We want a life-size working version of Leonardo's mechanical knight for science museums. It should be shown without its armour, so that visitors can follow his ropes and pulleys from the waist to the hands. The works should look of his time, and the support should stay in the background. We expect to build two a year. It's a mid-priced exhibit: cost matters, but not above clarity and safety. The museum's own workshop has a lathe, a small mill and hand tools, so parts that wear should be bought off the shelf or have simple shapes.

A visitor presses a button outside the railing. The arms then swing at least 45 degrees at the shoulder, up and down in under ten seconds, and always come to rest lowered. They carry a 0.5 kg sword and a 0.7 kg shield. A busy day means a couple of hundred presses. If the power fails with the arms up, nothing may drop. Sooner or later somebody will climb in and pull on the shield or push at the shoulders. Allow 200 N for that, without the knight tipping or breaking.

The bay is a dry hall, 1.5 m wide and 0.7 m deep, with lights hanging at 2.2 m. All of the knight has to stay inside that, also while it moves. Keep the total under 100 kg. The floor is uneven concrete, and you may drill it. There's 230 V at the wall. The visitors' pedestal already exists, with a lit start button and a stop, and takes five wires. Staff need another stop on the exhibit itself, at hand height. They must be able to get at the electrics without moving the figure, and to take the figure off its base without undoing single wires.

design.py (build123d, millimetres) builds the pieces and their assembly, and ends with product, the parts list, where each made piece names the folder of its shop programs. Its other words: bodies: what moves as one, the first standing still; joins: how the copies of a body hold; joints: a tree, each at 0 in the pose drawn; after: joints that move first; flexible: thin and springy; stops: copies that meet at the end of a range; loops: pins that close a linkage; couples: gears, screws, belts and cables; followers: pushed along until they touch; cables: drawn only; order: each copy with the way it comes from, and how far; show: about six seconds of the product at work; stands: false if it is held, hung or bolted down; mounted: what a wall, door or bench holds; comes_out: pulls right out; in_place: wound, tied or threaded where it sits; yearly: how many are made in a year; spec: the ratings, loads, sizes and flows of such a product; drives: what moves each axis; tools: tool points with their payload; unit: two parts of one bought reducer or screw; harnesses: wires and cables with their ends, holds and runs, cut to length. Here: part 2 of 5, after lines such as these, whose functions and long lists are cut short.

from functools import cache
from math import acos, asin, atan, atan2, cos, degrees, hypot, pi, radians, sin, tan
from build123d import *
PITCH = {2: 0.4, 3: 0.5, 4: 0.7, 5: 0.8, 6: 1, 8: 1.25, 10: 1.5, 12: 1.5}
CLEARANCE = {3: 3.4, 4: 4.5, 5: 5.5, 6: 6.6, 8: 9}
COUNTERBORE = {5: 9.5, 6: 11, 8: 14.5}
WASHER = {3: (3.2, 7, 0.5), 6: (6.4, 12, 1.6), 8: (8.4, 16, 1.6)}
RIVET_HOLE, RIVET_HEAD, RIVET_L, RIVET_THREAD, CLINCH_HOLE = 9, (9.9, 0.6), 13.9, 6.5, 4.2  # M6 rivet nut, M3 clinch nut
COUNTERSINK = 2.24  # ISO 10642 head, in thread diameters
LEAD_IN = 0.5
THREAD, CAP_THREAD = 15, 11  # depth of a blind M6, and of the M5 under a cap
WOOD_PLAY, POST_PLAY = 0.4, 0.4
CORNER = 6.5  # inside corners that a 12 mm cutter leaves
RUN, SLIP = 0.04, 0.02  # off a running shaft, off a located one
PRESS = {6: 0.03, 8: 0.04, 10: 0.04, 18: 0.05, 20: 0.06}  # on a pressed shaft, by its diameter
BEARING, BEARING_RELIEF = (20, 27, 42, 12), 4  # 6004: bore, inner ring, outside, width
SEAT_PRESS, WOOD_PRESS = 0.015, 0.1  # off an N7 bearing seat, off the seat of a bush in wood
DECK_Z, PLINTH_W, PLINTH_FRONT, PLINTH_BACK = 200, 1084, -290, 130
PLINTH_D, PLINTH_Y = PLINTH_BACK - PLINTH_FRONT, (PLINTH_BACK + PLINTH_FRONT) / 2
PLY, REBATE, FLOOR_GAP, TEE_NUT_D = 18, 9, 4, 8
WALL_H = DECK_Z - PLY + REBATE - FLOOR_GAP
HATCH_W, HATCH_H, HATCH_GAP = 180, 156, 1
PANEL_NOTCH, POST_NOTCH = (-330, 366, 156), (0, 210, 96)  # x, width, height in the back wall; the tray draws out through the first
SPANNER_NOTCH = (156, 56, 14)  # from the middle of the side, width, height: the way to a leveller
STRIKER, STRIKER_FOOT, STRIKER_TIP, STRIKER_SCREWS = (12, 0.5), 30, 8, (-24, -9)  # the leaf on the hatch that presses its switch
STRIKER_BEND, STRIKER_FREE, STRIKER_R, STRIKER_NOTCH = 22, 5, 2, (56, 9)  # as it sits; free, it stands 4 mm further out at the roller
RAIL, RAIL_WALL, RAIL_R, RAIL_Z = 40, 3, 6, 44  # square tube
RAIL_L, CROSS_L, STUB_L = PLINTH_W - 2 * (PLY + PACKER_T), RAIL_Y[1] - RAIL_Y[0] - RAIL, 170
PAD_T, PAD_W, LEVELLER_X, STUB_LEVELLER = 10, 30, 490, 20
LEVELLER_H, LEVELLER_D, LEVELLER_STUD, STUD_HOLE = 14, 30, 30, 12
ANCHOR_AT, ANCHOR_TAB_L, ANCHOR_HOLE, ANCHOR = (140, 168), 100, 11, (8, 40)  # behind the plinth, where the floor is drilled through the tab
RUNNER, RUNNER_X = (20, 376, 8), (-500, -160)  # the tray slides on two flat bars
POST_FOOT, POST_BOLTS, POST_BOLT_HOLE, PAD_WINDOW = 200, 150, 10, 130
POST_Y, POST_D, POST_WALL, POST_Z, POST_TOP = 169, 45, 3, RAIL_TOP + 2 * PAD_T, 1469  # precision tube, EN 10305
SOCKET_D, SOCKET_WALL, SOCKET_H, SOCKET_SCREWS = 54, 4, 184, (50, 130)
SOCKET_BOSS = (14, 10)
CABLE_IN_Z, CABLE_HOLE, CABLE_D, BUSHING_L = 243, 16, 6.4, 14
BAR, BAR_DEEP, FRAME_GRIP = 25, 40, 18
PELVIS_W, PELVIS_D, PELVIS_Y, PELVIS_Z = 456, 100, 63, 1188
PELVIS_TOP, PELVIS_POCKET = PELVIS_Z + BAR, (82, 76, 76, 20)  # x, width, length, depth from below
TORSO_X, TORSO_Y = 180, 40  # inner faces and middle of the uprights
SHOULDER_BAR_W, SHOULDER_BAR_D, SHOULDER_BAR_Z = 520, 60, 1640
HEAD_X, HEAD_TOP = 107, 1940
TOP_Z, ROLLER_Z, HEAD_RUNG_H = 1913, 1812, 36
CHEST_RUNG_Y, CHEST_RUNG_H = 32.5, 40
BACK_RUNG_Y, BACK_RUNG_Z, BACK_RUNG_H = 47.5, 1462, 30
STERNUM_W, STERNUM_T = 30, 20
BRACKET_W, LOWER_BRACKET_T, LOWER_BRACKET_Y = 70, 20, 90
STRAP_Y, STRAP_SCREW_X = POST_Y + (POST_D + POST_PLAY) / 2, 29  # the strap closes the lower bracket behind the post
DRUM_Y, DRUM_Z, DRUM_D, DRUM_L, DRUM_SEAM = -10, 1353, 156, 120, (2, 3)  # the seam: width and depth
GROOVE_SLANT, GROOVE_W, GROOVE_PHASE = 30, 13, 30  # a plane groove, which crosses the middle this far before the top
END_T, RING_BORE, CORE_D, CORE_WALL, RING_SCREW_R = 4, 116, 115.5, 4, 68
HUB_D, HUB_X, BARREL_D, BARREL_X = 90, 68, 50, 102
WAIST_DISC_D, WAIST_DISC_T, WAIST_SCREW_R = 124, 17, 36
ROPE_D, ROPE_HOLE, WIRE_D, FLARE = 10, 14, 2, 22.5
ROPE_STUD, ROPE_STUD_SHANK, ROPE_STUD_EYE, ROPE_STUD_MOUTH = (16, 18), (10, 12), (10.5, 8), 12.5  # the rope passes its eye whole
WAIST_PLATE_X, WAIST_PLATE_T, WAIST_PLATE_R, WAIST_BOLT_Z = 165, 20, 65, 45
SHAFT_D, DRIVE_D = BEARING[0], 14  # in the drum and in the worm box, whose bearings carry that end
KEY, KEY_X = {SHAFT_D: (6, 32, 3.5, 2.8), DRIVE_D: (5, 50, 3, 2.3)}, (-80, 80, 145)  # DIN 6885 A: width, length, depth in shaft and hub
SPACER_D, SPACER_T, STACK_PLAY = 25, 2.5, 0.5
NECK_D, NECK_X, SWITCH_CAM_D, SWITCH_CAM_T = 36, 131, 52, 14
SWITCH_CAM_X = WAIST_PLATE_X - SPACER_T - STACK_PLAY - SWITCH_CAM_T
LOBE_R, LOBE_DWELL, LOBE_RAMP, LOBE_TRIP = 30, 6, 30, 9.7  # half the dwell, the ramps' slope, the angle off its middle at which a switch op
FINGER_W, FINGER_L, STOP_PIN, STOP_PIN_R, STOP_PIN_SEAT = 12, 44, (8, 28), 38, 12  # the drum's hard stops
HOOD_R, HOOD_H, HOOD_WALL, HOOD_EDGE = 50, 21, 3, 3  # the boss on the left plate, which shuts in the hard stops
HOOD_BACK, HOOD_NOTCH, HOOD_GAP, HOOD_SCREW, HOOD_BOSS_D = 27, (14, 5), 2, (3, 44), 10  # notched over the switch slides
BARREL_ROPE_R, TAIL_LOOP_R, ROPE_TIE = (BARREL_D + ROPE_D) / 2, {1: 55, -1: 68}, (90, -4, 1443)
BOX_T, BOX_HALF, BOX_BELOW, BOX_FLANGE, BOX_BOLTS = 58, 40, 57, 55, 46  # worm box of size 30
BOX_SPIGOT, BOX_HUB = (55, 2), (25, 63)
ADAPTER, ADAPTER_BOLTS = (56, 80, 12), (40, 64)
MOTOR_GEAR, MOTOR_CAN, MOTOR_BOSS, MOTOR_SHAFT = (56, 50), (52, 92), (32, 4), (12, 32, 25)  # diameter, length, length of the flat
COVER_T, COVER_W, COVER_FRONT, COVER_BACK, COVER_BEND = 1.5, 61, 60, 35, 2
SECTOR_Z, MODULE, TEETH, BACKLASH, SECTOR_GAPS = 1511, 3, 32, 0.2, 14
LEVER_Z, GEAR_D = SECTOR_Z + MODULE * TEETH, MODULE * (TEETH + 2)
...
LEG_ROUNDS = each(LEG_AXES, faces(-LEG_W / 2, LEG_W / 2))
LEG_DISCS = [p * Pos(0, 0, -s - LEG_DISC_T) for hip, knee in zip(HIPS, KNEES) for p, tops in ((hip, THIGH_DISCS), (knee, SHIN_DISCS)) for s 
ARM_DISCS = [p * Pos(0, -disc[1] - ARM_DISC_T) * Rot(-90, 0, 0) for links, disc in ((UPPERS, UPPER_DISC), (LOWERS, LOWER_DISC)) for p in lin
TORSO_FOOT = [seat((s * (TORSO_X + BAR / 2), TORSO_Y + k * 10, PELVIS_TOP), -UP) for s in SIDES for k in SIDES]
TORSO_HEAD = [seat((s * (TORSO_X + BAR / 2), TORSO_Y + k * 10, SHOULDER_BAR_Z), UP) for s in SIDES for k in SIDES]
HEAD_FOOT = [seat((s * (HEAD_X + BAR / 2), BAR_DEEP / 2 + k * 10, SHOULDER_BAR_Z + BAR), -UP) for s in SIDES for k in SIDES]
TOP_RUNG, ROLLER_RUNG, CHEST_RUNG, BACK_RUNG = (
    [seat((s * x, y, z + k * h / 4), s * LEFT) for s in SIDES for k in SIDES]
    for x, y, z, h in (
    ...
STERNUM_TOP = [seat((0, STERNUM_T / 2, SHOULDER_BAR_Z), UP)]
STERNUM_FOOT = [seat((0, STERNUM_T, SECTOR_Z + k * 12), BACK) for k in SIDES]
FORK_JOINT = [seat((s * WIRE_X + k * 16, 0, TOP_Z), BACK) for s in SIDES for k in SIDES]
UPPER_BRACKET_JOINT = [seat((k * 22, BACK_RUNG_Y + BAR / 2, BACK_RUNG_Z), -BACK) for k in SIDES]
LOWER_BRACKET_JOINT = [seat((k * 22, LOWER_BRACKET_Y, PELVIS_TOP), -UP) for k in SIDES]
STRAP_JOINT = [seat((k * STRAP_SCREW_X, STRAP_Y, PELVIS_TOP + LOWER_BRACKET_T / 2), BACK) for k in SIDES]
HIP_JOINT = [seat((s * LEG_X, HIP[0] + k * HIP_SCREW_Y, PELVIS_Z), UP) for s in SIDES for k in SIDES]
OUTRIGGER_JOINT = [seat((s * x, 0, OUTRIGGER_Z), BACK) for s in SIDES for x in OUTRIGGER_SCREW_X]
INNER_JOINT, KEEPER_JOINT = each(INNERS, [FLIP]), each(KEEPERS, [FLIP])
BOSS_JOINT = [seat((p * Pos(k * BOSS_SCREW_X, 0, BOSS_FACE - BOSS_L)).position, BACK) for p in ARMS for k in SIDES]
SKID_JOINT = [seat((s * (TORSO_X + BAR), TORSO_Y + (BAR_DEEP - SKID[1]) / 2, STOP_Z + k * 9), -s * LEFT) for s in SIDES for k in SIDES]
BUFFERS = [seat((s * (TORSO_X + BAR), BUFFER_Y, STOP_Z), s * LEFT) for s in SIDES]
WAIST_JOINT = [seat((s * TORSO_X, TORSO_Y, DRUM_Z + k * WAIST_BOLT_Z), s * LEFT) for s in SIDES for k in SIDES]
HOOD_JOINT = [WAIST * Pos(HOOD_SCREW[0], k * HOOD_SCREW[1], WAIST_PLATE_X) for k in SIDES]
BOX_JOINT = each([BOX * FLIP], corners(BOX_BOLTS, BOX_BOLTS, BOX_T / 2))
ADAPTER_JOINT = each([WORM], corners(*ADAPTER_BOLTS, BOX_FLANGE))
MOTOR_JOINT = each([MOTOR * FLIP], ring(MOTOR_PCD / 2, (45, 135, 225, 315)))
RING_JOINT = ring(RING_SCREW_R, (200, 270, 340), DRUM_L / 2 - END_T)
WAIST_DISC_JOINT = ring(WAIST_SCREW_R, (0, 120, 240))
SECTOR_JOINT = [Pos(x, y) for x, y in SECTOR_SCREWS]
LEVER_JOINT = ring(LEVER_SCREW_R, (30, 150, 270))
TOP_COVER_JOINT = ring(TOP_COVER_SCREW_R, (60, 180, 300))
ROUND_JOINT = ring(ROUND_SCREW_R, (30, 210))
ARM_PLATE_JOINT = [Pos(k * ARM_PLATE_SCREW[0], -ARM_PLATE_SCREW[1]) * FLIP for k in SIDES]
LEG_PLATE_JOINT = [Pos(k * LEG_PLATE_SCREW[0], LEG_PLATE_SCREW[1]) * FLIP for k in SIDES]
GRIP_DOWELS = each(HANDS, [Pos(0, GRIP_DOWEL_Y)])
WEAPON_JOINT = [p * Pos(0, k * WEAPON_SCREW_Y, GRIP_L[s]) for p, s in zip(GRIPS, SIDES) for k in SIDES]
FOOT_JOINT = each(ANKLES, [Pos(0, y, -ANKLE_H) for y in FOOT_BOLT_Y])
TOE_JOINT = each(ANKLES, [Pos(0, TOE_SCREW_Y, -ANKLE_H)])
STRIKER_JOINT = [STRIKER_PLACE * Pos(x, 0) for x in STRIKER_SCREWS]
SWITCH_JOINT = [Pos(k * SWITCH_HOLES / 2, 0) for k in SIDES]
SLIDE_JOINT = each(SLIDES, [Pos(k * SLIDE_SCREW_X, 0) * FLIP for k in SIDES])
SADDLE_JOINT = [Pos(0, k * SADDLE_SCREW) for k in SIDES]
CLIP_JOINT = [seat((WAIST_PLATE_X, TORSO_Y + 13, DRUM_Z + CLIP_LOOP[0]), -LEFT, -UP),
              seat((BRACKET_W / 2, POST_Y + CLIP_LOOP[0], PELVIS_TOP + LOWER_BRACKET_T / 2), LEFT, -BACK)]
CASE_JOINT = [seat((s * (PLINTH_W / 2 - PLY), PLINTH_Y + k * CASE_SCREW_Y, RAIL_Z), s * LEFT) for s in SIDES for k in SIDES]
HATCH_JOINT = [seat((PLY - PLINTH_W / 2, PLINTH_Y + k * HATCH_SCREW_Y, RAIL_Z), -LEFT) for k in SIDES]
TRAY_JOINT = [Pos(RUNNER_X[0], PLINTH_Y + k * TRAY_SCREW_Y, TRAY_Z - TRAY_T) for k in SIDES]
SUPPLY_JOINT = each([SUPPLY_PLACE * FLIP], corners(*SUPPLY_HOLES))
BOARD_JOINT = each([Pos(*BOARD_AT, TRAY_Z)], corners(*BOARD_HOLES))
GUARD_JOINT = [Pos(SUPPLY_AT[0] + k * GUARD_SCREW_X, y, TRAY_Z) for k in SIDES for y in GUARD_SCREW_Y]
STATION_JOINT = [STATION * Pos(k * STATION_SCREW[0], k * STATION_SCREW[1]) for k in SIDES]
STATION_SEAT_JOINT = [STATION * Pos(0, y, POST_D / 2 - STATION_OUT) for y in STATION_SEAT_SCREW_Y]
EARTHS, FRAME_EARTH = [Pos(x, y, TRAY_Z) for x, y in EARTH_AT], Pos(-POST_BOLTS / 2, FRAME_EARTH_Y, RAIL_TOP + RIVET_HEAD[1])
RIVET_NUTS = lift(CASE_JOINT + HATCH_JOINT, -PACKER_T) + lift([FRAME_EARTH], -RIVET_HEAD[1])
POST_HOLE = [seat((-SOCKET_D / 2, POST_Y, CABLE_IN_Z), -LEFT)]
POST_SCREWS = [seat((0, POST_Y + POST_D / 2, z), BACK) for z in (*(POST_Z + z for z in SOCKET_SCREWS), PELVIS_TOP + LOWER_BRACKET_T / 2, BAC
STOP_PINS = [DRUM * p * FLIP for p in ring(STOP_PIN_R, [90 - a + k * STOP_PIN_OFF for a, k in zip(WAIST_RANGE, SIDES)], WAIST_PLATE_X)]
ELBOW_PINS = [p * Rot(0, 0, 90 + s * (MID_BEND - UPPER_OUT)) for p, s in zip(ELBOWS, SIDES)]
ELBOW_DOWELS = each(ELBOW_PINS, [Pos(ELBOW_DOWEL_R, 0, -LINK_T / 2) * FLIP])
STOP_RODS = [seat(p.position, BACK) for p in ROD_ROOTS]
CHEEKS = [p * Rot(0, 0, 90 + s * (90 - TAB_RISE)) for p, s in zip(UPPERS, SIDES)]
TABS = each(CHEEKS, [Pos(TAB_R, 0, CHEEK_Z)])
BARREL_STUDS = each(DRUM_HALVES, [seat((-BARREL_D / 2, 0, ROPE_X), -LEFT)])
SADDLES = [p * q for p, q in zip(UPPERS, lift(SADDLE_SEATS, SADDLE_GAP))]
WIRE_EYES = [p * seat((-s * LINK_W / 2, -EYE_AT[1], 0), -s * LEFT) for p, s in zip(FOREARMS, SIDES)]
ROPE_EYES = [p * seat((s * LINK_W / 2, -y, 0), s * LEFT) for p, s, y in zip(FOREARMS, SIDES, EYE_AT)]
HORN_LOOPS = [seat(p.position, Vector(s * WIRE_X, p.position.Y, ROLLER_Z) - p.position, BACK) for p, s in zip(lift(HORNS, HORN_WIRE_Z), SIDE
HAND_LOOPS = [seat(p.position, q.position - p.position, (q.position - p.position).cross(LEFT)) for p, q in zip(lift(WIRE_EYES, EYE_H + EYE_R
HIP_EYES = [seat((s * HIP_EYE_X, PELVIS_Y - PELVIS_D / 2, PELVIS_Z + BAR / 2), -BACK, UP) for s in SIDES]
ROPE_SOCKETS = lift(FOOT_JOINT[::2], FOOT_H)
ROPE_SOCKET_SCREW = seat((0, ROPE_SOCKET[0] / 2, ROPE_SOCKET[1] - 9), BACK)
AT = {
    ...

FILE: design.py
    "Shoulder bearing inner ring": each(UPPERS, faces(-BEARING_GAP / 2, BEARING_GAP / 2)),
    "Shoulder sleeve": lift(ARMS, BEARING_Z),
    "Pin spacer": lift(ARMS, -BEARING_GAP / 2),
    "Bearing spacer": lift(UPPERS, -BEARING_GAP / 2),
    "Shoulder cap": lift(ARMS, BEARING_Z + SLEEVE_L),
    "Upper arm link": UPPERS,
    "Shoulder cheek": each(CHEEKS, faces(-LINK_T / 2, LINK_T / 2)),
    "Cheek dowel": each(CHEEKS, ring(DOWEL_R, (90, 270), -25)),
    "Shoulder tab": TABS,
    "Tab screw": lift(TABS, TAB_T),
    "Rope saddle": SADDLES,
    "Shoulder rope screw": lift(each(SADDLES, SADDLE_JOINT), SADDLE[2]),
    "Rope lock screw": lift(SADDLES, SADDLE[2]),
    "Link screw": [p * Pos(0, -marks[0], LINK_T / 2) for links, marks in ((UPPERS, UPPER_MARKS), (LOWERS, LOWER_MARKS)) for p in links],
    "Lower arm link": LOWERS,
    "Mid clamp washer": each(LOWERS, [Pos(0, -CLAMP_R, CLAMP_GRIP)]),
    "Mid clamp screw": each(LOWERS, [Pos(0, -CLAMP_R, CLAMP_GRIP + WASHER[6][2])]),
    "Arm pin": LOWERS,
    "Elbow pin": ELBOW_PINS,
    "Elbow dowel": lift(ELBOW_DOWELS, -ELBOW_DOWEL[1] / 2),
    "Arm cheek": lift(LOWERS + ELBOWS, LINK_T / 2),
    "Rear arm cheek": lift(LOWERS, -CHEEK_Z),
    "Rear elbow cheek": lift(ELBOWS, -CHEEK_Z),
    "Arm cap": lift(LOWERS + ELBOWS, ARM_PIN_Z),
    "Arm cap nut": lift(each(LOWERS, [FLIP]), ARM_PIN_Z),
    "Arm cap screw": lift(LOWERS, ARM_PIN_Z + CAP_GRIP),
    "Elbow cap screw": lift(ELBOWS, ARM_PIN_Z + CAP_GRIP),
    "Stop rod": STOP_RODS,
    "Stop rod plug": lift(STOP_RODS, STOP_ROD_L),
    "Arm roller": [p * Pos(-s * LUG_X, -y) for links, lugs in ((UPPERS, UPPER_LUGS), (LOWERS, LOWER_LUGS)) for p, s in zip(links, SIDES) for y in lugs],
    "Rope roller": [p * Pos(s * LUG_X, -y) for links, lugs in ((UPPERS, UPPER_LUGS), (LOWERS, LOWER_LUGS)) for p, s in zip(links, SIDES) for y in lugs],
    "Upper arm disc": ARM_DISCS[:2],
    "Lower arm disc": ARM_DISCS[2:],
    "Arm disc plate": each(ARM_DISCS, [Rot(0, 0, 90)]),
    "Arm disc screw": lift(each(ARM_DISCS, ARM_PLATE_JOINT), DISC_PLATE_T),
    "Forearm": FOREARMS,
    "Elbow bush": each(FOREARMS, faces(-TONGUE_T / 2, TONGUE_T / 2)),
    "Eye screw": WIRE_EYES + ROPE_EYES,
    "Shield grip": GRIPS[:1],
    "Sword grip": GRIPS[1:],
    "Grip screw": lift(each(HANDS, [FLIP]), 20),
    "Shield": [seat((SHIELD_TOP[0], HANDS[0].position.Y - GRIP_L[1], SHIELD_TOP[1]), -BACK) * Rot(0, 0, SHIELD_LEAN)],
    "Sword": [seat((SWORD_TIP[0], HANDS[1].position.Y - GRIP_L[-1], SWORD_TIP[1]), -BACK) * Rot(0, 0, SWORD_LEAN)],
    "Weapon screw": lift(WEAPON_JOINT[:2], WEAPON_T[1]) + lift(WEAPON_JOINT[2:], WEAPON_T[-1]),
    "Grip dowel": lift(GRIP_DOWELS, -6),
    "Rope tie": [Pos(s * ROPE_TIE[0], *ROPE_TIE[1:]) * Rot(18, -s * 4, 90) for s in SIDES],
    "Rope end sleeve": [p * seat((-ROPE_TAIL[s], 0, EYE_H), LEFT) for p, s in zip(ROPE_EYES, SIDES)],
    "Hip rope sleeve": each(HIP_EYES, [seat((EYE_RING[1], 0, EYE_H), LEFT)]),
    "Wire clamp": lift(HORN_LOOPS, WIRE_CLAMP_AT),
    "Wire ferrule": lift(HAND_LOOPS, FERRULE_AT),
    # legs
    "Hip lug": [Pos(p.position) for p in HIPS],
    "Thigh": HIPS,
    "Shin": KNEES,
    "Foot": ANKLES,
    "Leg pin": lift(LEG_AXES, -LEG_W / 2),
    "Leg round": LEG_ROUNDS,
    "Leg cap": lift(LEG_ROUNDS, ROUND_T),
    "Round screw": lift(each(LEG_ROUNDS, ROUND_JOINT), ROUND_T),
    "Left hip disc": LEG_DISCS[:1],
    "Leg disc": LEG_DISCS[1:4] + LEG_DISCS[5:9],
    "Ankle disc": LEG_DISCS[4::5],
    "Leg disc plate": LEG_DISCS,
    "Leg disc screw": lift(each(LEG_DISCS, LEG_PLATE_JOINT), DISC_PLATE_T),
    "Hip eye screw": HIP_EYES,
    "Rope socket": ROPE_SOCKETS,
    "Rope set screw": each(ROPE_SOCKETS, [ROPE_SOCKET_SCREW]),
    "Socket bolt": lift(ROPE_SOCKETS, SOCKET_FLOOR),
    "Foot bolt": lift(FOOT_JOINT[1::2], 20),
    "Toe screw": lift(TOE_JOINT, FOOT_H),
}
AT["Roller pin"] = lift(AT["Arm roller"] + AT["Rope roller"], LUG_T / 2)
AT["Roller pin screw"] = each(lift(AT["Roller pin"], -ROLLER_PIN_L), [FLIP])
AT["Shield face"], AT["Sword face"] = lift(AT["Shield"], WEAPON_T[1]), lift(AT["Sword"], WEAPON_T[-1])
for hub in ("Chest", "Roller", "Inner", "Shoulder"):
    AT[f"{hub} cap screw"] = lift(AT[f"{hub} cap"], CAP_GRIP)

# ---------------------------------------------------------------- features


def on(piece, places):
    """Places of the product, as the first copy of a piece sees them."""
    return [AT[piece][0].inverse() * p for p in places]


def drilled(places, d, depth):
    with Locations(*places):
        Cylinder(d / 2, depth, align=HANG, mode=Mode.SUBTRACT)


def sunk(places, d, mouth):
    """A 90 degree cone from the mouth down to d."""
    with Locations(*places):
        Cone(d / 2, mouth / 2, (mouth - d) / 2, align=HANG, mode=Mode.SUBTRACT)


def seated(places, d, depth):
    """An H7 seat with its lead-in."""
    drilled(places, d, depth)
    sunk(places, d, d + 2 * LEAD_IN)


def tapped(places, m, depth):
    """A blind thread, drilled three pitches deeper."""
    drilled(places, m, depth)
    drilled(places, m - PITCH[m], depth + 3 * PITCH[m])


def counterbored(joint, m, grip, through):
    """The way of a cap screw from its joint out through the piece."""
    drilled(lift(joint, through), CLEARANCE[m], through)
    drilled(lift(joint, through), COUNTERBORE[m], through - grip)


def countersunk(joint, m, through):
    drilled(lift(joint, through), CLEARANCE[m], through)
    sunk(lift(joint, through), CLEARANCE[m], COUNTERSINK * m)


def stepped(z, *steps, mode=Mode.ADD):
    """Cylinders (diameter, length), one on the other from z upward."""
    for d, length in steps:
        with Locations((0, 0, z)):
            Cylinder(d / 2, length, align=STAND, mode=mode)
        z += length


def grooved(z, radius, width, flare=FLARE):
    """A round-bottomed, flared groove for a rope whose middle lies at that radius."""
    middle = Vector(radius, z)
    feet = [middle + Vector(0, s * width / 2).rotate(Axis.Z, s * flare) for s in SIDES]
    lips = [foot + Vector(10, 0).rotate(Axis.Z, s * flare) for foot, s in zip(feet, SIDES)]
    with BuildSketch(Plane.XZ, mode=Mode.PRIVATE) as section:
        with BuildLine():
            ThreePointArc(feet[1], (radius - width / 2, z), feet[0])
            Polyline(feet[0], *lips, feet[1])
        make_face()
    revolve(section.sketch, Axis.Z, mode=Mode.SUBTRACT)


def keyed(z, length, d=SHAFT_D):
    """A bore for the drum shaft with its DIN 6885 keyway."""
    width, _, _, depth = KEY[d]
    seated(faces(z, z + length), d, length)
    with Locations((0, 0, z)):
        Box(d / 2 + depth, width, length, align=(Align.MIN, Align.CENTER, Align.MIN), mode=Mode.SUBTRACT)


def ends(builder):
    """The edges of the lowest and the highest face."""
    levels = builder.edges().group_by(Axis.Z)
    return levels[0] + levels[-1]


def inside_corners(builder):
    """The corners of a sketch that a cutter has to round."""
    face = builder.sketch_local.faces()[0]
    around = [Vector(0.3, 0).rotate(Axis.Z, a + 7) for a in range(0, 360, 15)]
    return [v for v in builder.vertices() if sum(face.is_inside(Vector(v) + step) for step in around) > 13]


def mirrored(points):
    return [(-x, y) for x, y in reversed(points)]


def tooth_gap():
    """The room between two involute teeth, on the x axis."""
    pitch_r = MODULE * TEETH / 2
    base_r, root_r = pitch_r * cos(radians(20)), pitch_r - 1.25 * MODULE

    def flank(r):
        roll = acos(min(base_r / r, 1))
        half = pi / 2 / TEETH + BACKLASH / 2 / pitch_r + tan(roll) - roll - tan(radians(20)) + radians(20)
        return r * cos(half), r * sin(half)

    with BuildSketch(mode=Mode.PRIVATE) as gap:
        with BuildLine():
            Polyline((flank(root_r)[0], 0), flank(root_r), flank(base_r))
            ThreePointArc(flank(base_r), flank(pitch_r), flank(GEAR_D / 2 + 0.3))
            Line(flank(GEAR_D / 2 + 0.3), (GEAR_D / 2 + 1, 0))
            mirror(about=Plane.XZ)
        make_face()
    return gap.sketch


# ---------------------------------------------------------------- base, post and plinth


def square_tube(plane, length):
    with BuildSketch(plane, mode=Mode.PRIVATE) as section:
        RectangleRounded(RAIL, RAIL, RAIL_R)
        RectangleRounded(RAIL - 2 * RAIL_WALL, RAIL - 2 * RAIL_WALL, RAIL_R - RAIL_WALL, mode=Mode.SUBTRACT)
    extrude(section.sketch, length / 2, both=True)

@cache
def make_long_rail():
    with BuildPart() as rail:
        square_tube(Plane.YZ, RAIL_L)
        drilled([seat((s * LEVELLER_X, 0, -RAIL / 2), -UP) for s in SIDES], STUD_HOLE, RAIL_WALL)
    return rail.part


@cache
def make_end_rail():
    with BuildPart() as rail:
        square_tube(Plane.XZ, CROSS_L)
        drilled(on("End rail", RIVET_NUTS[2:6]), RIVET_HOLE, RAIL_WALL)
    return rail.part


@cache
def make_cross_rail():
    with BuildPart() as rail:
        square_tube(Plane.XZ, CROSS_L)
        drilled([Pos(0, FRAME_EARTH_Y - PLINTH_Y, RAIL / 2)], RIVET_HOLE, RAIL_WALL)  # vents the weld, and takes the earth point
    return rail.part


@cache
def make_stub_rail():
    with BuildPart() as rail:
        square_tube(Plane.XZ, STUB_L)
        drilled([seat((0, STUB_L / 2 - STUB_LEVELLER, -RAIL / 2), -UP)], STUD_HOLE, RAIL_WALL)
    return rail.part


@cache
def make_leveller_pad():
    with BuildPart() as pad:
        with BuildSketch():
            RectangleRounded(PAD_W, PAD_W, 5)
            Circle(5, mode=Mode.SUBTRACT)  # M10
        extrude(amount=PAD_T)
    return pad.part


@cache
def make_anchor_tab():
    with BuildPart() as tab:
        with BuildSketch():
            with Locations((0, (ANCHOR_TAB_L - PAD_W) / 2)):
                RectangleRounded(PAD_W, ANCHOR_TAB_L, 5)
            Circle(ANCHOR_HOLE / 2, mode=Mode.SUBTRACT)
        extrude(amount=PAD_T)
    return tab.part


@cache
def make_tray_runner():
    with BuildPart() as runner:
        Box(*RUNNER, align=STAND)
        drilled(on("Tray runner", TRAY_JOINT), 6, RUNNER[2])  # M6
    return runner.part


def post_plate(hole, window):
    with BuildPart() as plate:
        with BuildSketch():
            RectangleRounded(POST_FOOT, POST_FOOT, 10)
            Circle(window / 2, mode=Mode.SUBTRACT)
            with GridLocations(POST_BOLTS, POST_BOLTS, 2, 2):
                Circle(hole / 2, mode=Mode.SUBTRACT)
        extrude(amount=PAD_T)
    return plate.part


@cache
def make_post_pad():
    return post_plate(8, PAD_WINDOW)  # M8


@cache
def make_post_foot():
    return post_plate(POST_BOLT_HOLE, CABLE_HOLE)


@cache
def make_post_socket():
    with BuildPart() as socket:
        stepped(0, (SOCKET_D, SOCKET_H))
        stepped(0, (SOCKET_D - 2 * SOCKET_WALL, SOCKET_H), mode=Mode.SUBTRACT)
        drilled(on("Post socket", POST_HOLE), 12, 10)  # M12 x 1.5
        drilled(on("Post socket", lift(POST_SCREWS[:2], 5)), SOCKET_BOSS[0], 10)
    return socket.part


@cache
def make_socket_boss():
    return sleeve(SOCKET_BOSS[0] - 0.1, 8, SOCKET_BOSS[1])  # M8


@cache
def make_post():
    with BuildPart() as post:
        stepped(0, (POST_D, POST_TOP - POST_Z))
        stepped(0, (POST_D - 2 * POST_WALL, POST_TOP - POST_Z), mode=Mode.SUBTRACT)
        drilled(on("Post", POST_HOLE + [STATION_CABLE]), CABLE_HOLE, POST_D / 2)
        drilled(on("Post", STATION_SEAT_JOINT), 4, POST_D / 2)  # M4
    return post.part


@cache
def make_stop_box_seat():
    with BuildPart() as block:
        Box(*STATION_SEAT, align=HANG)
        with Locations((0, 0, -STATION_OUT)):
            Cylinder(POST_D / 2, STATION_SEAT[1], rotation=(90, 0, 0), mode=Mode.SUBTRACT)
        countersunk([Pos(0, y, -STATION_SEAT[2]) for y in STATION_SEAT_SCREW_Y], 4, STATION_SEAT[2])
        drilled([Pos(0, STATION_CABLE_Y)], CABLE_HOLE, STATION_SEAT[2])
        drilled(on("Stop box seat", STATION_JOINT), 4, STATION_SEAT[2])  # M4
    return block.part


@cache
def make_deck():
    with BuildPart() as deck:
        Box(PLINTH_W, PLINTH_D, PLY - REBATE, align=HANG)
        Box(PLINTH_W - 2 * PLY, PLINTH_D - 2 * PLY, PLY, align=HANG)  # the walls stand in the rebate round it
        drilled(on("Deck", FOOT_JOINT), TEE_NUT_D, PLY)
        drilled(on("Deck", TOE_JOINT), TOE_PILOT, PLY)
    return deck.part


def long_wall(*notches):
    with BuildPart() as wall:
        with Locations((0, WALL_H / 2)):
            Box(PLINTH_W, WALL_H, PLY - REBATE, align=HANG)
            Box(PLINTH_W - 2 * PLY, WALL_H, PLY, align=HANG)
        for x, width, height in notches:
            with BuildSketch():
                with Locations((-x, 0)):
                    RectangleRounded(width, 2 * height, 10)
            extrude(amount=-PLY, mode=Mode.SUBTRACT)
    return wall.part


@cache
def make_front_wall():
    return long_wall()


@cache
def make_back_wall():
    return long_wall(PANEL_NOTCH, POST_NOTCH)


@cache
def make_left_wall():
    with BuildPart() as wall:
        with Locations((0, WALL_H / 2)):
            Box(PLINTH_D - 2 * (PLY - REBATE), WALL_H, PLY, align=HANG)
        countersunk(on("Left wall", CASE_JOINT[:2]), 6, PLY)
        with BuildSketch():
            with Locations(*[(k * SPANNER_NOTCH[0], 0) for k in SIDES]):
                RectangleRounded(SPANNER_NOTCH[1], 2 * SPANNER_NOTCH[2], CORNER)
        extrude(amount=-PLY, mode=Mode.SUBTRACT)
    return wall.part


@cache
def make_right_wall():
    plain = make_left_wall()
    with BuildPart() as wall:
        add(plain)
        with BuildSketch():
            RectangleRounded(HATCH_W + 2 * HATCH_GAP, 2 * (HATCH_H + HATCH_GAP), 10 + HATCH_GAP)
        extrude(amount=-PLY, mode=Mode.SUBTRACT)
    return wall.part


@cache
def make_hatch():
    with BuildPart() as hatch:
        with Locations((0, HATCH_H / 2)):
            Box(HATCH_W, HATCH_H, PLY, align=HANG)
        fillet(hatch.edges().filter_by(Axis.Z).group_by(Axis.Y)[-1], 10)
        countersunk(on("Hatch", HATCH_JOINT), 6, PLY)
        drilled(on("Hatch", STRIKER_JOINT), DISC_PILOT, PLY - 4)
    return hatch.part


@cache
def make_hatch_striker():
    """A leaf that holds the switch's lever home with 3 N, wherever the hatch lies within 3 mm."""
    width, thick = STRIKER
    knee = Vector(-thick * tan(radians(STRIKER_BEND / 2)), thick)
    tip = [Vector(STRIKER_ARM + STRIKER_TIP, z).rotate(Axis.Z, STRIKER_BEND) for z in (0, thick)]
    with BuildPart() as striker:
        with BuildSketch(Plane.XZ) as section:
            Polygon((-STRIKER_FOOT, 0), (0, 0), *tip, knee, (-STRIKER_FOOT, thick), align=None)
            for corner, r in ((knee, STRIKER_R), ((0, 0), STRIKER_R + thick)):
                fillet(section.vertices().sort_by_distance(corner)[0], r)
        extrude(amount=width / 2, both=True)
        drilled(on("Hatch striker", AT["Striker screw"]), 3.8, thick)
    return striker.part


@cache
def make_tray():
    with BuildPart() as tray:
        with BuildSketch(Plane.YZ) as section:
            inner = PANEL_Y - TRAY_T
            Polygon((TRAY_FRONT, 0), (PANEL_Y, 0), (PANEL_Y, PANEL_H), (inner, PANEL_H), (inner, TRAY_T), (TRAY_FRONT, TRAY_T), align=None)
            fillet(section.vertices().sort_by_distance((PANEL_Y, 0))[0], 2 * TRAY_T)
            fillet(section.vertices().sort_by_distance((inner, TRAY_T))[0], TRAY_T)
        extrude(amount=(TRAY_X[1] - TRAY_X[0]) / 2, both=True)
        fillet(tray.edges().filter_by(Axis.Y).group_by(Axis.Z)[-1] + tray.edges().filter_by(Axis.Z).group_by(Axis.Y)[0], 8)
        for places, d in (
            (each(SUPPLY_JOINT, [FLIP]) + BOARD_JOINT, CLEARANCE[3]),
            (EARTHS, CLEARANCE[4]),
            (GUARD_JOINT, CLINCH_HOLE),
            (each([HATCH_SWITCH], SWITCH_JOINT), 2),  # M2
            (AT["Tray knob"] + AT["Tray screw"], CLEARANCE[6]),
            (AT["Jog switch"], JOG_HOLE),
            (AT["Pedestal socket"] + AT["Drive socket"], SOCKET_HOLE),
        ):
            drilled(on("Tray", places), d, TRAY_T)
        with Locations(*on("Tray", [Pos(TRAY_X[0], PLINTH_Y, TRAY_Z)])):
            Box(2 * STRIKER_NOTCH[1], STRIKER_NOTCH[0], TRAY_T, align=HANG, mode=Mode.SUBTRACT)
        for name, cut in (("Mains inlet", INLET_CUT), ("Cycle counter", COUNTER_CUT)):
            with Locations(*on("Tray", AT[name])):
                Box(*cut, TRAY_T, align=HANG, mode=Mode.SUBTRACT)
    return tray.part


@cache
def make_mains_cover():
    """A hat section from the panel to the supply's lid, on which its front lip comes down."""
    t, half, top, front = GUARD_T, GUARD_W / 2, GUARD_H + GUARD_T, GUARD_Y[0] - GUARD_LIP
    with BuildPart() as cover:
        with BuildSketch(Plane.XZ.offset(-GUARD_Y[0])) as hat:
            Polygon((0, GUARD_H), (half, GUARD_H), (half, 0), (half + t + GUARD_FOOT, 0), (half + t + GUARD_FOOT, t), (half + t, t), (half + t, top), (0, top), align=None)
            for corner, r in (((half, GUARD_H), t), ((half + t, top), 2 * t), ((half + t, t), t), ((half, 0), 2 * t)):
                fillet(hat.vertices().sort_by_distance(corner)[0], r)
            mirror(about=Plane.YZ)
        extrude(amount=GUARD_Y[1] - GUARD_Y[0], dir=BACK)
        with BuildSketch(Plane.YZ) as lip:
            Polygon((GUARD_Y[0], top), (front, top), (front, SUPPLY[2] + t), (front + t, SUPPLY[2] + t), (front + t, GUARD_H), (GUARD_Y[0], GUARD_H), align=None)
            for corner, r in (((front + t, GUARD_H), t), ((front, top), 2 * t)):
                fillet(lip.vertices().sort_by_distance(corner)[0], r)
        extrude(amount=half - 2 * t, both=True)
        with BuildSketch(Plane.YZ):
            with Locations((GUARD_NOTCH[0], 0)):
                SlotOverall(2 * GUARD_NOTCH[2], GUARD_NOTCH[1], rotation=90)
        extrude(amount=GUARD_W, mode=Mode.SUBTRACT)
        drilled(on("Mains cover", AT["Mains cover screw"]), CLEARANCE[3], t)
    return cover.part


@cache
def make_controller_board():
    with BuildPart() as board:
        Box(*BOARD, align=STAND)
        drilled(corners(*BOARD_HOLES, BOARD[2]), 3.2, BOARD[2])
    return board.part


# ---------------------------------------------------------------- ladder frame


@cache
def make_pelvis():
    x, width, length, depth = PELVIS_POCKET
    with BuildPart() as pelvis:
        Box(PELVIS_W, PELVIS_D, BAR, align=STAND)
        with BuildSketch():
            with Locations((x, 0), (-x, 0)):
                RectangleRounded(width, length, 10)
        extrude(amount=depth, mode=Mode.SUBTRACT)
        counterbored(on("Pelvis", TORSO_FOOT + LOWER_BRACKET_JOINT + HIP_JOINT), 6, FRAME_GRIP, BAR)
        tapped(on("Pelvis", HIP_EYES), 4, 12)
    return pelvis.part


@cache
def make_left_upright():
    with BuildPart() as upright:
        Box(BAR, BAR_DEEP, SHOULDER_BAR_Z - PELVIS_TOP, align=STAND)
        tapped(on("Left upright", TORSO_FOOT[:2] + TORSO_HEAD[:2]), 6, THREAD)
        counterbored(on("Left upright", CHEST_RUNG[:2] + BACK_RUNG[:2] + SKID_JOINT[:2]), 6, FRAME_GRIP, BAR)
        counterbored(on("Left upright", WAIST_JOINT[:2]), 8, 16, BAR)
        drilled(on("Left upright", BUFFERS[:1]), 6, BAR)  # M6
    return upright.part


@cache
def make_right_upright():
    return mirror(make_left_upright(), Plane.YZ)


@cache
def make_left_head_upright():
    with BuildPart() as upright:
        Box(BAR, BAR_DEEP, HEAD_TOP - SHOULDER_BAR_Z - BAR, align=STAND)
        tapped(on("Left head upright", HEAD_FOOT[:2]), 6, THREAD)
        counterbored(on("Left head upright", TOP_RUNG[:2] + ROLLER_RUNG[:2]), 6, FRAME_GRIP, BAR)
    return upright.part


@cache
def make_right_head_upright():
    return mirror(make_left_head_upright(), Plane.YZ)


@cache
def make_chest_rung():
    with BuildPart() as rung:
        Box(2 * TORSO_X, BAR, CHEST_RUNG_H)
        tapped(on("Chest rung", CHEST_RUNG), 6, THREAD)
        counterbored(on("Chest rung", STERNUM_FOOT), 6, FRAME_GRIP, BAR)
    return rung.part


@cache
def make_back_rung():
    with BuildPart() as rung:
        Box(2 * TORSO_X, BAR, BACK_RUNG_H)
        tapped(on("Back rung", BACK_RUNG), 6, THREAD)
        counterbored(on("Back rung", UPPER_BRACKET_JOINT), 6, FRAME_GRIP, BAR)
    return rung.part


@cache
def make_roller_rung():
    with BuildPart() as rung:
        Box(2 * HEAD_X, BAR, HEAD_RUNG_H)
        tapped(on("Roller rung", ROLLER_RUNG), 6, THREAD)
        seated(on("Roller rung", ROLLERS), JOURNAL, SPIGOT + 0.5)
        drilled(on("Roller rung", ROLLERS), 5, BAR)  # M5
    return rung.part


@cache
def make_top_rung():
    with BuildPart() as rung:
        Box(2 * HEAD_X, BAR, HEAD_RUNG_H)
        tapped(on("Top rung", TOP_RUNG), 6, THREAD)
        counterbored(on("Top rung", FORK_JOINT), 6, FRAME_GRIP, BAR)
    return rung.part


@cache
def make_shoulder_bar():
    with BuildPart() as bar:
        Box(SHOULDER_BAR_W, SHOULDER_BAR_D, BAR)
        counterbored(on("Shoulder bar", TORSO_HEAD + HEAD_FOOT + STERNUM_TOP), 6, FRAME_GRIP, BAR)
        counterbored(on("Shoulder bar", OUTRIGGER_JOINT + INNER_JOINT), 6, 50, SHOULDER_BAR_D)
        seated(on("Shoulder bar", INNERS), INNER_SPIGOT[0], INNER_SPIGOT[1] + 0.5)
        counterbored(on("Shoulder bar", KEEPER_JOINT), 5, 50, SHOULDER_BAR_D)
        seated(on("Shoulder bar", KEEPERS), JOURNAL, INNER_SPIGOT[1] + 1)
    return bar.part


@cache
def make_sternum():
    with BuildPart() as sternum:
        Box(STERNUM_W, STERNUM_T, SHOULDER_BAR_Z - SECTOR_Z + CHEST_RUNG_H / 2, align=STAND)
        tapped(on("Sternum", STERNUM_TOP), 6, THREAD)
        drilled(on("Sternum", STERNUM_FOOT), 6, STERNUM_T)  # M6
        seated(on("Sternum", CHEST), JOURNAL, SPIGOT + 0.5)
        drilled(on("Sternum", CHEST), 5, STERNUM_T)  # M5
    return sternum.part


def bracket_outline(length):
    with BuildSketch(mode=Mode.PRIVATE) as outline:
        Circle(BRACKET_W / 2)
        Rectangle(BRACKET_W, length, align=(Align.CENTER, Align.MAX))
    return outline.sketch


@cache
def make_upper_post_bracket():
    with BuildPart() as bracket:
        extrude(bracket_outline(POST_Y - BACK_RUNG_Y - BAR / 2), BACK_RUNG_H)
        seated([FLIP], POST_D + POST_PLAY, POST_TOP - BACK_RUNG_Z + BACK_RUNG_H / 2)
        tapped(on("Upper post bracket", UPPER_BRACKET_JOINT), 6, THREAD)
        drilled(on("Upper post bracket", lift(POST_SCREWS[3:], 13)), 8, 15)  # M8
    return bracket.part


@cache
def make_lower_post_bracket():
    """Open behind: with its strap off, the figure leaves the post forward."""
    with BuildPart() as bracket:
        with BuildSketch():
            with Locations((0, STRAP_Y - POST_Y)):
                Rectangle(BRACKET_W, STRAP_Y - LOWER_BRACKET_Y + 20, align=(Align.CENTER, Align.MAX))
            SlotCenterPoint((0, POST_D), (0, 0), POST_D + POST_PLAY, mode=Mode.SUBTRACT)
        extrude(amount=LOWER_BRACKET_T)
        drilled(on("Lower post bracket", LOWER_BRACKET_JOINT), 6, LOWER_BRACKET_T)  # M6
        tapped(on("Lower post bracket", STRAP_JOINT), 6, THREAD)
        tapped(on("Lower post bracket", CLIP_JOINT[1:]), 4, 8)
    return bracket.part


@cache
def make_post_strap():
    with BuildPart() as strap:
        Box(BRACKET_W, FRAME_GRIP, LOWER_BRACKET_T, align=(Align.CENTER, Align.MIN, Align.MIN))
        drilled(on("Post strap", lift(STRAP_JOINT, FRAME_GRIP)), CLEARANCE[6], FRAME_GRIP)
        drilled(on("Post strap", lift(POST_SCREWS[2:3], FRAME_GRIP + 2)), 8, FRAME_GRIP + 4)  # M8
    return strap.part


@cache
def make_outrigger():
    with BuildPart() as outrigger:
        with BuildSketch():
            Circle(OUTRIGGER_R)
            Polygon((0, -OUTRIGGER_R), (0, OUTRIGGER_R), (-OUTRIGGER_R / 2, OUTRIGGER_R), (-OUTRIGGER_L, OUTRIGGER_R - 12), (-OUTRIGGER_L, -OUTRIGGER_R), align=None)
        extrude(amount=OUTRIGGER_T / 2, both=True)
        drilled(on("Outrigger", OUTRIGGER_JOINT[:2]), 6, OUTRIGGER_T)  # M6
        drilled(on("Outrigger", lift(BOSS_JOINT[:2], OUTRIGGER_T)), CLEARANCE[6], OUTRIGGER_T)
    return outrigger.part


@cache
def make_shoulder_boss():
    joint = on("Shoulder boss", BOSS_JOINT[:2])
    with BuildPart() as boss:
        Cylinder(BOSS_D / 2, 2 * BOSS_L, align=HANG)
        split(bisect_by=Plane(joint[0]), keep=Keep.BOTTOM)  # the mitre leans the arm forward
        seated([Pos()], BEARING[0], BOSS_PIN + 2)
        tapped(joint, 6, THREAD)
    return boss.part


@cache
def make_skid():
    """Backs the stop rod of the parked arm, so that a push on sword or shield goes to the frame."""
    length, thick, high = SKID
    with BuildPart() as skid:
        with BuildSketch(Plane.XZ):
            Rectangle(length - high / 2, high, align=(Align.MIN, Align.CENTER))
            with Locations((length - high / 2, 0)):
                Circle(high / 2)
        extrude(amount=thick / 2, both=True)
        tapped(on("Skid", SKID_JOINT[:2]), 6, THREAD)
    return skid.part


# ---------------------------------------------------------------- waist


def waist_plate():
    back = TORSO_Y + BAR_DEEP / 2 - DRUM_Y
    with BuildPart() as plate:
        with BuildSketch():
            Circle(WAIST_PLATE_R)
            Rectangle(back, 2 * WAIST_PLATE_R, align=(Align.MIN, Align.CENTER))
        extrude(amount=WAIST_PLATE_T)
        with Locations((back - BAR_DEEP / 2, 0, TORSO_X - WAIST_PLATE_X)):
            Box(BAR_DEEP, 2 * WAIST_PLATE_R, BAR, align=STAND, mode=Mode.SUBTRACT)  # locates it on the upright
        drilled(on("Left waist plate", WAIST_JOINT[:2]), 8, WAIST_PLATE_T)  # M8
    return plate.part


@cache
def make_left_waist_plate():
    blank = waist_plate()
    with BuildPart() as plate:
        add(blank)
        seated([FLIP], BEARING[2] - SEAT_PRESS, BEARING[3])
        drilled([FLIP], BEARING[2] - BEARING_RELIEF, BEARING[3] + 2)
        tapped(on("Left waist plate", SLIDE_JOINT + CLIP_JOINT[:1]), 4, 8)
        seated(on("Left waist plate", STOP_PINS), STOP_PIN[0], STOP_PIN_SEAT + 1)
        countersunk(on("Left waist plate", HOOD_JOINT), 4, WAIST_PLATE_T)
    return plate.part


@cache
def make_right_waist_plate():
    blank = waist_plate()
    with BuildPart() as plate:
        add(blank)
        seated([FLIP], BOX_SPIGOT[0], BOX_SPIGOT[1] + 2)
        counterbored(on("Right waist plate", BOX_JOINT), 6, 12, WAIST_PLATE_T)
    return plate.part


@cache
def make_drum_shaft():
    step, stub = BARREL_X + SPACER_T, BOX_HUB[1] - 1
    with BuildPart() as shaft:
        stepped(-step - stub, (DRIVE_D - SLIP, stub), (SHAFT_D, step + WAIST_PLATE_X + BEARING[3]))  # h6
        chamfer(ends(shaft), 1)
        for name, d in (("Key", SHAFT_D), ("Drive key", DRIVE_D)):
            width, length, *_ = KEY[d]
            with BuildSketch(*[Plane(p) for p in on("Drum shaft", AT[name])]):
                SlotOverall(length, width)
            extrude(amount=width, mode=Mode.SUBTRACT)
    return shaft.part


def sleeve(d, bore, length, z=0, edge=0.3):
    with BuildPart() as tube:
        stepped(z, (d, length))
        stepped(z, (bore, length), mode=Mode.SUBTRACT)
        chamfer(ends(tube), edge)
    return tube.part


@cache
def make_shaft_spacer():
    with BuildPart() as spacer:
        stepped(0, (SPACER_D, SPACER_T))
        Hole((SHAFT_D + 0.1) / 2)
    return spacer.part


@cache
def make_drum_core():
    with BuildPart() as core:
        Cylinder(CORE_D / 2, DRUM_L - 2 * END_T)
        Cylinder(CORE_D / 2 - CORE_WALL, DRUM_L, mode=Mode.SUBTRACT)
        chamfer(ends(core), LEAD_IN)
    return core.part


@cache
def make_cam_ring():
    with BuildPart() as cam:
        Cylinder(DRUM_D / 2, DRUM_L - 2 * END_T)
        Cylinder(RING_BORE / 2, DRUM_L, mode=Mode.SUBTRACT)
        split(bisect_by=Plane(Rot(GROOVE_SLANT, 0, 0)).offset(GROOVE_W / 2))  # one flank of the groove
        with BuildSketch(Plane.XY.offset(DRUM_L / 2 - END_T)):
            Circle(DRUM_D / 2)
            Circle(DRUM_D / 2 - DRUM_SEAM[1], mode=Mode.SUBTRACT)
        extrude(amount=-DRUM_SEAM[0], mode=Mode.SUBTRACT)
        tapped(RING_JOINT, 5, 10)
    return cam.part


@cache
def make_drum_end():
    inner = DRUM_L / 2 - 2 * END_T
    with BuildPart() as end:
        stepped(inner, (CORE_D - 2 * CORE_WALL - 0.1, END_T), (DRUM_D, END_T), (HUB_D, HUB_X - DRUM_L / 2), (BARREL_D, BARREL_X - HUB_X))
        chamfer(ends(end), LEAD_IN)
        chamfer(end.edges().filter_by(GeomType.CIRCLE).group_by(SortBy.RADIUS)[-1], 1)
        keyed(inner, BARREL_X - inner)
        countersunk(RING_JOINT, 5, END_T)
        drilled(lift(WAIST_DISC_JOINT, HUB_X), 5, HUB_X - inner)  # M5
        drilled(on("Drum end", BARREL_STUDS[:1]), ROPE_STUD_SHANK[0], BARREL_D / 2)
    return end.part


@cache
def make_rope_stud():
    """An eye post, pressed into the barrel; the stop on the rope bears on it."""
    (shank, seat_l), (eye, eye_z) = ROPE_STUD_SHANK, ROPE_STUD_EYE
    with BuildPart() as post:
        stepped(-seat_l, (shank + PRESS[shank], seat_l), ROPE_STUD)
        chamfer(ends(post), LEAD_IN)
        mouths = [seat((s * ROPE_STUD[0] / 2, 0, eye_z), s * LEFT) for s in SIDES]
        drilled(mouths[:1], eye, ROPE_STUD[0])
        sunk(mouths, eye, ROPE_STUD_MOUTH)
    return post.part


@cache
def make_waist_disc():
    blank = sleeve(WAIST_DISC_D, BARREL_D + WOOD_PLAY, WAIST_DISC_T, edge=1)
    with BuildPart() as disc:
        add(blank)
        countersunk(WAIST_DISC_JOINT, 5, WAIST_DISC_T)
    return disc.part


@cache
def make_disc_hub():
    flange, end = BARREL_X + WAIST_DISC_T, SWITCH_CAM_X
    with BuildPart() as hub:
        stepped(BARREL_X, (BARREL_D, WAIST_DISC_T), (HUB_D, NECK_X - flange), (NECK_D, end - NECK_X))
        chamfer(ends(hub), LEAD_IN)
        keyed(BARREL_X, end - BARREL_X)
        drilled(lift(WAIST_DISC_JOINT, NECK_X), 5, NECK_X - flange)  # M5
        drilled(on("Disc hub", AT["Cam set screw"][1:]), 5, NECK_D / 2)  # M5
    return hub.part


@cache
def make_switch_cam():
    """Keyed on the shaft. Its lobe holds a switch open until the finger opposite meets a stop pin."""
    crest = Vector(0, -LOBE_R).rotate(Axis.Z, LOBE_DWELL)
    foot = crest + Vector(LOBE_R / 2, 0).rotate(Axis.Z, LOBE_DWELL + LOBE_RAMP)
    ramp = [(crest.X, crest.Y), (foot.X, foot.Y)]
    with BuildPart() as cam:
        with BuildSketch() as outline:
            with BuildLine():
                Polyline(*ramp, *mirrored(ramp))
                ThreePointArc(mirrored(ramp)[-1], (0, -LOBE_R), ramp[0])
            make_face()
            Circle(SWITCH_CAM_D / 2)
            RectangleRounded(FINGER_W, FINGER_L, 2, align=(Align.CENTER, Align.MIN))
            fillet([v for v in outline.vertices() if abs(hypot(v.X, v.Y) - SWITCH_CAM_D / 2) < 0.01 and abs(v.Y) > 1], CORNER)
        extrude(amount=SWITCH_CAM_T, dir=UP)
        keyed(0, SWITCH_CAM_T)
        drilled(on("Switch cam", lift(AT["Cam set screw"][:1], 8)), 5, SWITCH_CAM_D / 2)  # M5
    return cam.part


@cache
def make_cam_hood():
    """Slides on from the front, over the cam's finger and both stop pins; the limit switches fill its open back."""
    with BuildPart() as hood:
        with BuildSketch():
            Circle(HOOD_R)
            Rectangle(HOOD_R, 2 * HOOD_R, align=(Align.MIN, Align.CENTER))
        extrude(amount=-HOOD_H)
        fillet(hood.edges().group_by(Axis.Z)[0], HOOD_EDGE)
        with BuildSketch() as room:
            Circle(HOOD_R - HOOD_WALL)
            Rectangle(HOOD_R, 2 * (HOOD_R - HOOD_WALL), align=(Align.MIN, Align.CENTER))
            with Locations(*on("Cam hood", HOOD_JOINT)):
                Circle(HOOD_BOSS_D / 2, mode=Mode.SUBTRACT)
            fillet(room.vertices().filter_by_position(Axis.X, -HOOD_BOSS_D, HOOD_BACK), 4.5)
        extrude(amount=HOOD_WALL - HOOD_H, mode=Mode.SUBTRACT)
        with BuildSketch():
            SlotCenterPoint((HOOD_R, 0), (0, 0), NECK_D + 2 * HOOD_GAP)
        extrude(amount=-HOOD_H, mode=Mode.SUBTRACT)
        with Locations((HOOD_NOTCH[0], 0)):
            Box(HOOD_R, 2 * HOOD_R, HOOD_NOTCH[1], align=(Align.MIN, Align.CENTER, Align.MAX), mode=Mode.SUBTRACT)
        split(bisect_by=Plane.YZ.offset(HOOD_BACK), keep=Keep.BOTTOM)
        tapped(on("Cam hood", HOOD_JOINT), 4, 12)
    return hood.part


@cache
def make_switch_slide():
    with BuildPart() as slide:
        with BuildSketch():
            RectangleRounded(*SLIDE[:2], 3)
            with Locations(*[(k * SLIDE_SCREW_X, 0) for k in SIDES]):
                SlotCenterToCenter(SLIDE_SET, CLEARANCE[4], rotation=90, mode=Mode.SUBTRACT)
        extrude(amount=-SLIDE[2])
        drilled(SWITCH_JOINT, 2, SLIDE[2])  # M2
    return slide.part


@cache
def make_motor_adapter():
    thick = ADAPTER[2]
    with BuildPart() as adapter:
        with BuildSketch():
            RectangleRounded(*ADAPTER[:2], 5)
        extrude(amount=thick)
        seated(faces(0, thick), MOTOR_BOSS[0] + 0.1, thick)  # centres the motor and the worm box
        counterbored(on("Motor adapter", ADAPTER_JOINT + MOTOR_JOINT), 5, 6, thick)
    return adapter.part

@cache
def make_drive_cover():
    with BuildPart() as cover:
        with BuildSketch():
            with Locations((0, (BOX_HALF - BOX_BELOW) / 2)):
                RectangleRounded(2 * COVER_FRONT, BOX_HALF + BOX_BELOW + 2 * COVER_T, COVER_BEND + COVER_T)
                RectangleRounded(2 * (COVER_FRONT - COVER_T), BOX_HALF + BOX_BELOW, COVER_BEND, mode=Mode.SUBTRACT)
            split(bisect_by=Plane.YZ.offset(COVER_BACK), keep=Keep.BOTTOM)
        extrude(amount=COVER_W)
        drilled(on("Drive cover", AT["Cover screw"]), CLEARANCE[4], COVER_T)
    return cover.part


# ---------------------------------------------------------------- chest and head


def stud(collar, back, journal):
    """A hollow stud: the cap's screw draws it into its seat."""
    with BuildPart() as post:
        stepped(-SPIGOT, (JOURNAL - SLIP, SPIGOT), (collar, back), (JOURNAL - RUN, journal))
        chamfer(ends(post), LEAD_IN)
        Hole(CLEARANCE[5] / 2)
    return post.part


@cache
def make_chest_stud():
    return stud(BUSH_FLANGE, CHEST_BACK - BUSH_T, CHEST_HUB + 2 * BUSH_T + END_PLAY)


@cache
def make_roller_stud():
    return stud(ROLLER_STUD_D, ROLLER_BACK, ROLLER_W + 2 * END_PLAY)


@cache
def make_inner_stud():
    journal = INNER_FRONT - INNER_BACK + BUSH_T
    with BuildPart() as post:
        stepped(-INNER_SPIGOT[1], (INNER_SPIGOT[0] - SLIP, INNER_SPIGOT[1]), (INNER_STUD_D, INNER_BACK - BUSH_T), (JOURNAL - RUN, journal))
        chamfer(ends(post), LEAD_IN)
        front, back = faces(-INNER_SPIGOT[1], INNER_FRONT)
        tapped([front], 5, CAP_THREAD)
        tapped([back], 6, THREAD)
    return post.part


@cache
def make_hub_cap():
    with BuildPart() as cap:
        stepped(0, (CAP_D, CAP_T))
        chamfer(ends(cap), LEAD_IN)
        counterbored([Pos()], 5, CAP_GRIP, CAP_T)
    return cap.part


def sector_outline(radius):
    with BuildSketch(mode=Mode.PRIVATE) as outline:
        with BuildLine():
            CenterArc((0, 0), radius, 0, 180)
            flank = [(radius, 0), TAIL_FLANK, (TAIL_W / 2, -TAIL_L)]
            ThreePointArc(*flank)
            Line(flank[-1], mirrored(flank)[0])
            ThreePointArc(*mirrored(flank))
        make_face()
    return outline.sketch


@cache
def make_sector():
    step = 360 / TEETH
    gap = tooth_gap()
    with BuildPart() as sector:
        extrude(sector_outline(GEAR_D / 2), SECTOR_T, dir=UP)
        with BuildSketch():
            with PolarLocations(0, SECTOR_GAPS, 90 - step * (SECTOR_GAPS - 1) / 2, step * SECTOR_GAPS):
                add(gap)
        extrude(amount=SECTOR_T, dir=UP, mode=Mode.SUBTRACT)
        seated([Pos(0, 0, SECTOR_T)], BUSH_D, SECTOR_T)
        countersunk(SECTOR_JOINT, 4, SECTOR_T)
    return sector.part


@cache
def make_sector_carrier():
    with BuildPart() as carrier:
        extrude(sector_outline(GEAR_D / 2 - 8), CARRIER_T, dir=UP)  # behind the teeth
        seated([FLIP], BUSH_D, CARRIER_T)
        drilled(lift(SECTOR_JOINT, CARRIER_T), 4, CARRIER_T)  # M4
        seated(on("Sector carrier", AT["Cam follower"]), FOLLOWER_SHANK[0], FOLLOWER_SHANK[1] + 2)
    return carrier.part


@cache
def make_cam_follower():
    """A ball stud: it leans up to 42 degrees in its slipper."""
    shank, ball, neck = FOLLOWER_SHANK[0] + PRESS[FOLLOWER_SHANK[0]], FOLLOWER_R - TAIL_L, FOLLOWER_COLLAR[1] + FOLLOWER_CONE
    with BuildPart() as pin:
        stepped(-FOLLOWER_SHANK[1], (shank, FOLLOWER_SHANK[1]), FOLLOWER_COLLAR)
        chamfer(pin.edges().group_by(Axis.Z)[0], LEAD_IN)
        with Locations((0, 0, neck)):
            Cone(FOLLOWER_COLLAR[0] / 2, FOLLOWER_NECK[0] / 2, FOLLOWER_CONE, align=HANG)
            Cone(FOLLOWER_NECK[0] / 2, FOLLOWER_NECK[1] / 2, ball - neck, align=STAND)
        with Locations((0, 0, ball)):
            Sphere(FOLLOWER_BALL / 2)
    return pin.part


@cache
def make_follower_slipper():
    """Its sides lie flat on the groove's flanks, however the stud leans."""
    socket = (FOLLOWER_BALL + BALL_PLAY) / 2
    lip = (socket**2 - SLIPPER_MOUTH**2 / 4) ** 0.5
    with BuildPart() as slipper:
        with BuildSketch(Plane.XY.offset(SLIPPER_TOP)):
            RectangleRounded(*SLIPPER[:2], 2)
        extrude(amount=-SLIPPER[2])
        Sphere(socket, mode=Mode.SUBTRACT)
        sunk([Pos(0, 0, SLIPPER_TOP)], SLIPPER_VENT, SLIPPER_MOUTH + 2 * (SLIPPER_TOP - lip))
        Hole(SLIPPER_VENT / 2)
    return slipper.part


@cache
def make_lever_gear():
    gap, front = tooth_gap(), CHEST_HUB + GEAR_BOSS
    with BuildPart() as gear:
        stepped(0, (CAP_D, CHEST_HUB - GEAR_FACE), (GEAR_D, GEAR_FACE), (2 * LEVER_R, GEAR_BOSS))
        with BuildSketch():
            with PolarLocations(0, TEETH):
                add(gap)
        extrude(amount=CHEST_HUB, dir=UP, mode=Mode.SUBTRACT)
        drilled([Pos(0, 0, front)], LEVER_BORE, GEAR_BOSS)
        seated(faces(0, CHEST_HUB), BUSH_D, CHEST_HUB)
        tapped(lift(LEVER_JOINT, front), 4, 10)
    return gear.part


@cache
def make_horned_lever():
    horn = Vector(HORN)
    under, tip, over = (horn + Vector(HORN_R, 0).rotate(Axis.Z, a) for a in (-78, 15, 121))
    with BuildPart() as lever:
        with BuildSketch() as outline:
            with BuildLine():
                Polyline((0, 0), (LEVER_STEM[0][0], 0), LEVER_STEM[0])
                stem = ThreePointArc(*LEVER_STEM[:3])
                TangentArc(*LEVER_STEM[2:], tangent=stem % 1)
                Line(LEVER_STEM[3], under)
                ThreePointArc(under, tip, over)
                Polyline(over, LEVER_CROTCH, LEVER_CROWN)
                mirror(about=Plane.YZ)
            make_face()
            with BuildLine():
                rim = CenterArc((0, 0), LEVER_SHOULDER_R, 27, 126)
                Polyline(rim @ 1, (0, 0), rim @ 0)
            make_face()
            Circle(LEVER_R)
            fillet(inside_corners(outline), 3.5)
            Circle(LEVER_BORE / 2, mode=Mode.SUBTRACT)
        extrude(amount=LEVER_T, dir=UP)
        countersunk(LEVER_JOINT, 4, LEVER_T)
        seated([Pos(s * HORN[0], HORN[1]) * FLIP for s in SIDES], HORN_PIN_D, HORN_PIN_SEAT + 1)
    return lever.part


@cache
def make_horn_pin():
    with BuildPart() as pin:
        stepped(-HORN_SPOOL[1] - HORN_FLANGE[1], HORN_FLANGE, HORN_SPOOL, (HORN_PIN_D + PRESS[HORN_PIN_D], HORN_PIN_SEAT))
        chamfer(ends(pin), 0.3)
    return pin.part


@cache
def make_top_fork():
    with BuildPart() as fork:
        with BuildSketch() as outline:
            Circle(FORK_R)
            Rectangle(TOP_OUT, HEAD_RUNG_H, align=(Align.MIN, Align.CENTER))
            fillet(inside_corners(outline), 12)
        extrude(amount=FORK_W / 2, both=True)
        with BuildSketch(Plane.XZ):
            RectangleRounded(TOP_PULLEY_D + 2 * CORNER, TOP_GAP, CORNER)
        extrude(amount=FORK_R, both=True, mode=Mode.SUBTRACT)
        outer, inner = faces(-FORK_W / 2, FORK_W / 2)
        seated([inner], JOURNAL, FORK_W / 2)
        drilled([outer], TOP_PIN_END, FORK_W / 2)
        tapped(each([outer], TOP_COVER_JOINT), 3, 8)
        tapped(on("Top fork", FORK_JOINT[:2]), 6, THREAD)
    return fork.part


@cache
def make_top_pulley():
    with BuildPart() as pulley:
        Cylinder(TOP_PULLEY_D / 2, TOP_PULLEY_W)
        chamfer(ends(pulley), 1)
        grooved(0, TOP_WIRE_R + WIRE_D / 2, 2 * WIRE_D)
        seated(faces(-TOP_PULLEY_W / 2, TOP_PULLEY_W / 2), BUSH_D, TOP_PULLEY_W)
    return pulley.part


@cache
def make_top_pin():
    journal = (FORK_W + TOP_PULLEY_W) / 2 + BUSH_T
    with BuildPart() as pin:
        stepped(-FORK_W, (TOP_PIN_END + PRESS[TOP_PIN_END], FORK_W - journal), (JOURNAL - RUN, journal), TOP_PIN_HEAD)
        chamfer(ends(pin), LEAD_IN)
    return pin.part


@cache
def make_top_cover():
    with BuildPart() as cover:
        stepped(0, (TOP_COVER_D, TOP_COVER_T))
        countersunk(TOP_COVER_JOINT, 3, TOP_COVER_T)
    return cover.part


@cache
def make_head_roller():
    blank = sleeve(ROLLER_D, JOURNAL + 0.1, ROLLER_W, edge=LEAD_IN)
    with BuildPart() as roller:
        add(blank)
        grooved(ROLLER_W / 2, ROLLER_D / 2 - 0.5, 2 * WIRE_D)
    return roller.part


@cache
def make_inner_pulley():
    with BuildPart() as pulley:
        stepped(0, (INNER_D, INNER_W))
        chamfer(ends(pulley), 1)
        grooved(INNER_ROPE[1], INNER_ROPE[0] + (INNER_GROOVE[0] - ROPE_D) / 2, *INNER_GROOVE)
        seated(faces(0, INNER_W), BUSH_D - WOOD_PRESS, INNER_W)
    return pulley.part


@cache
def make_wire_sheave():
    """The front of the inner pulley, which turns by itself with the hand wire."""
    with BuildPart() as sheave:
        stepped(0, (INNER_D, SHEAVE_W))
        grooved(SHEAVE_W / 2, SHEAVE_WIRE_R + (SHEAVE_GROOVE[0] - WIRE_D) / 2, *SHEAVE_GROOVE)
        fillet(sheave.edges().filter_by(GeomType.CIRCLE).group_by(SortBy.RADIUS)[-1].sort_by(Axis.Z)[1:-1], SHEAVE_LIP)
        chamfer(ends(sheave), 1)
        seated(faces(0, SHEAVE_W), BUSH_D - WOOD_PRESS, SHEAVE_W)
    return sheave.part
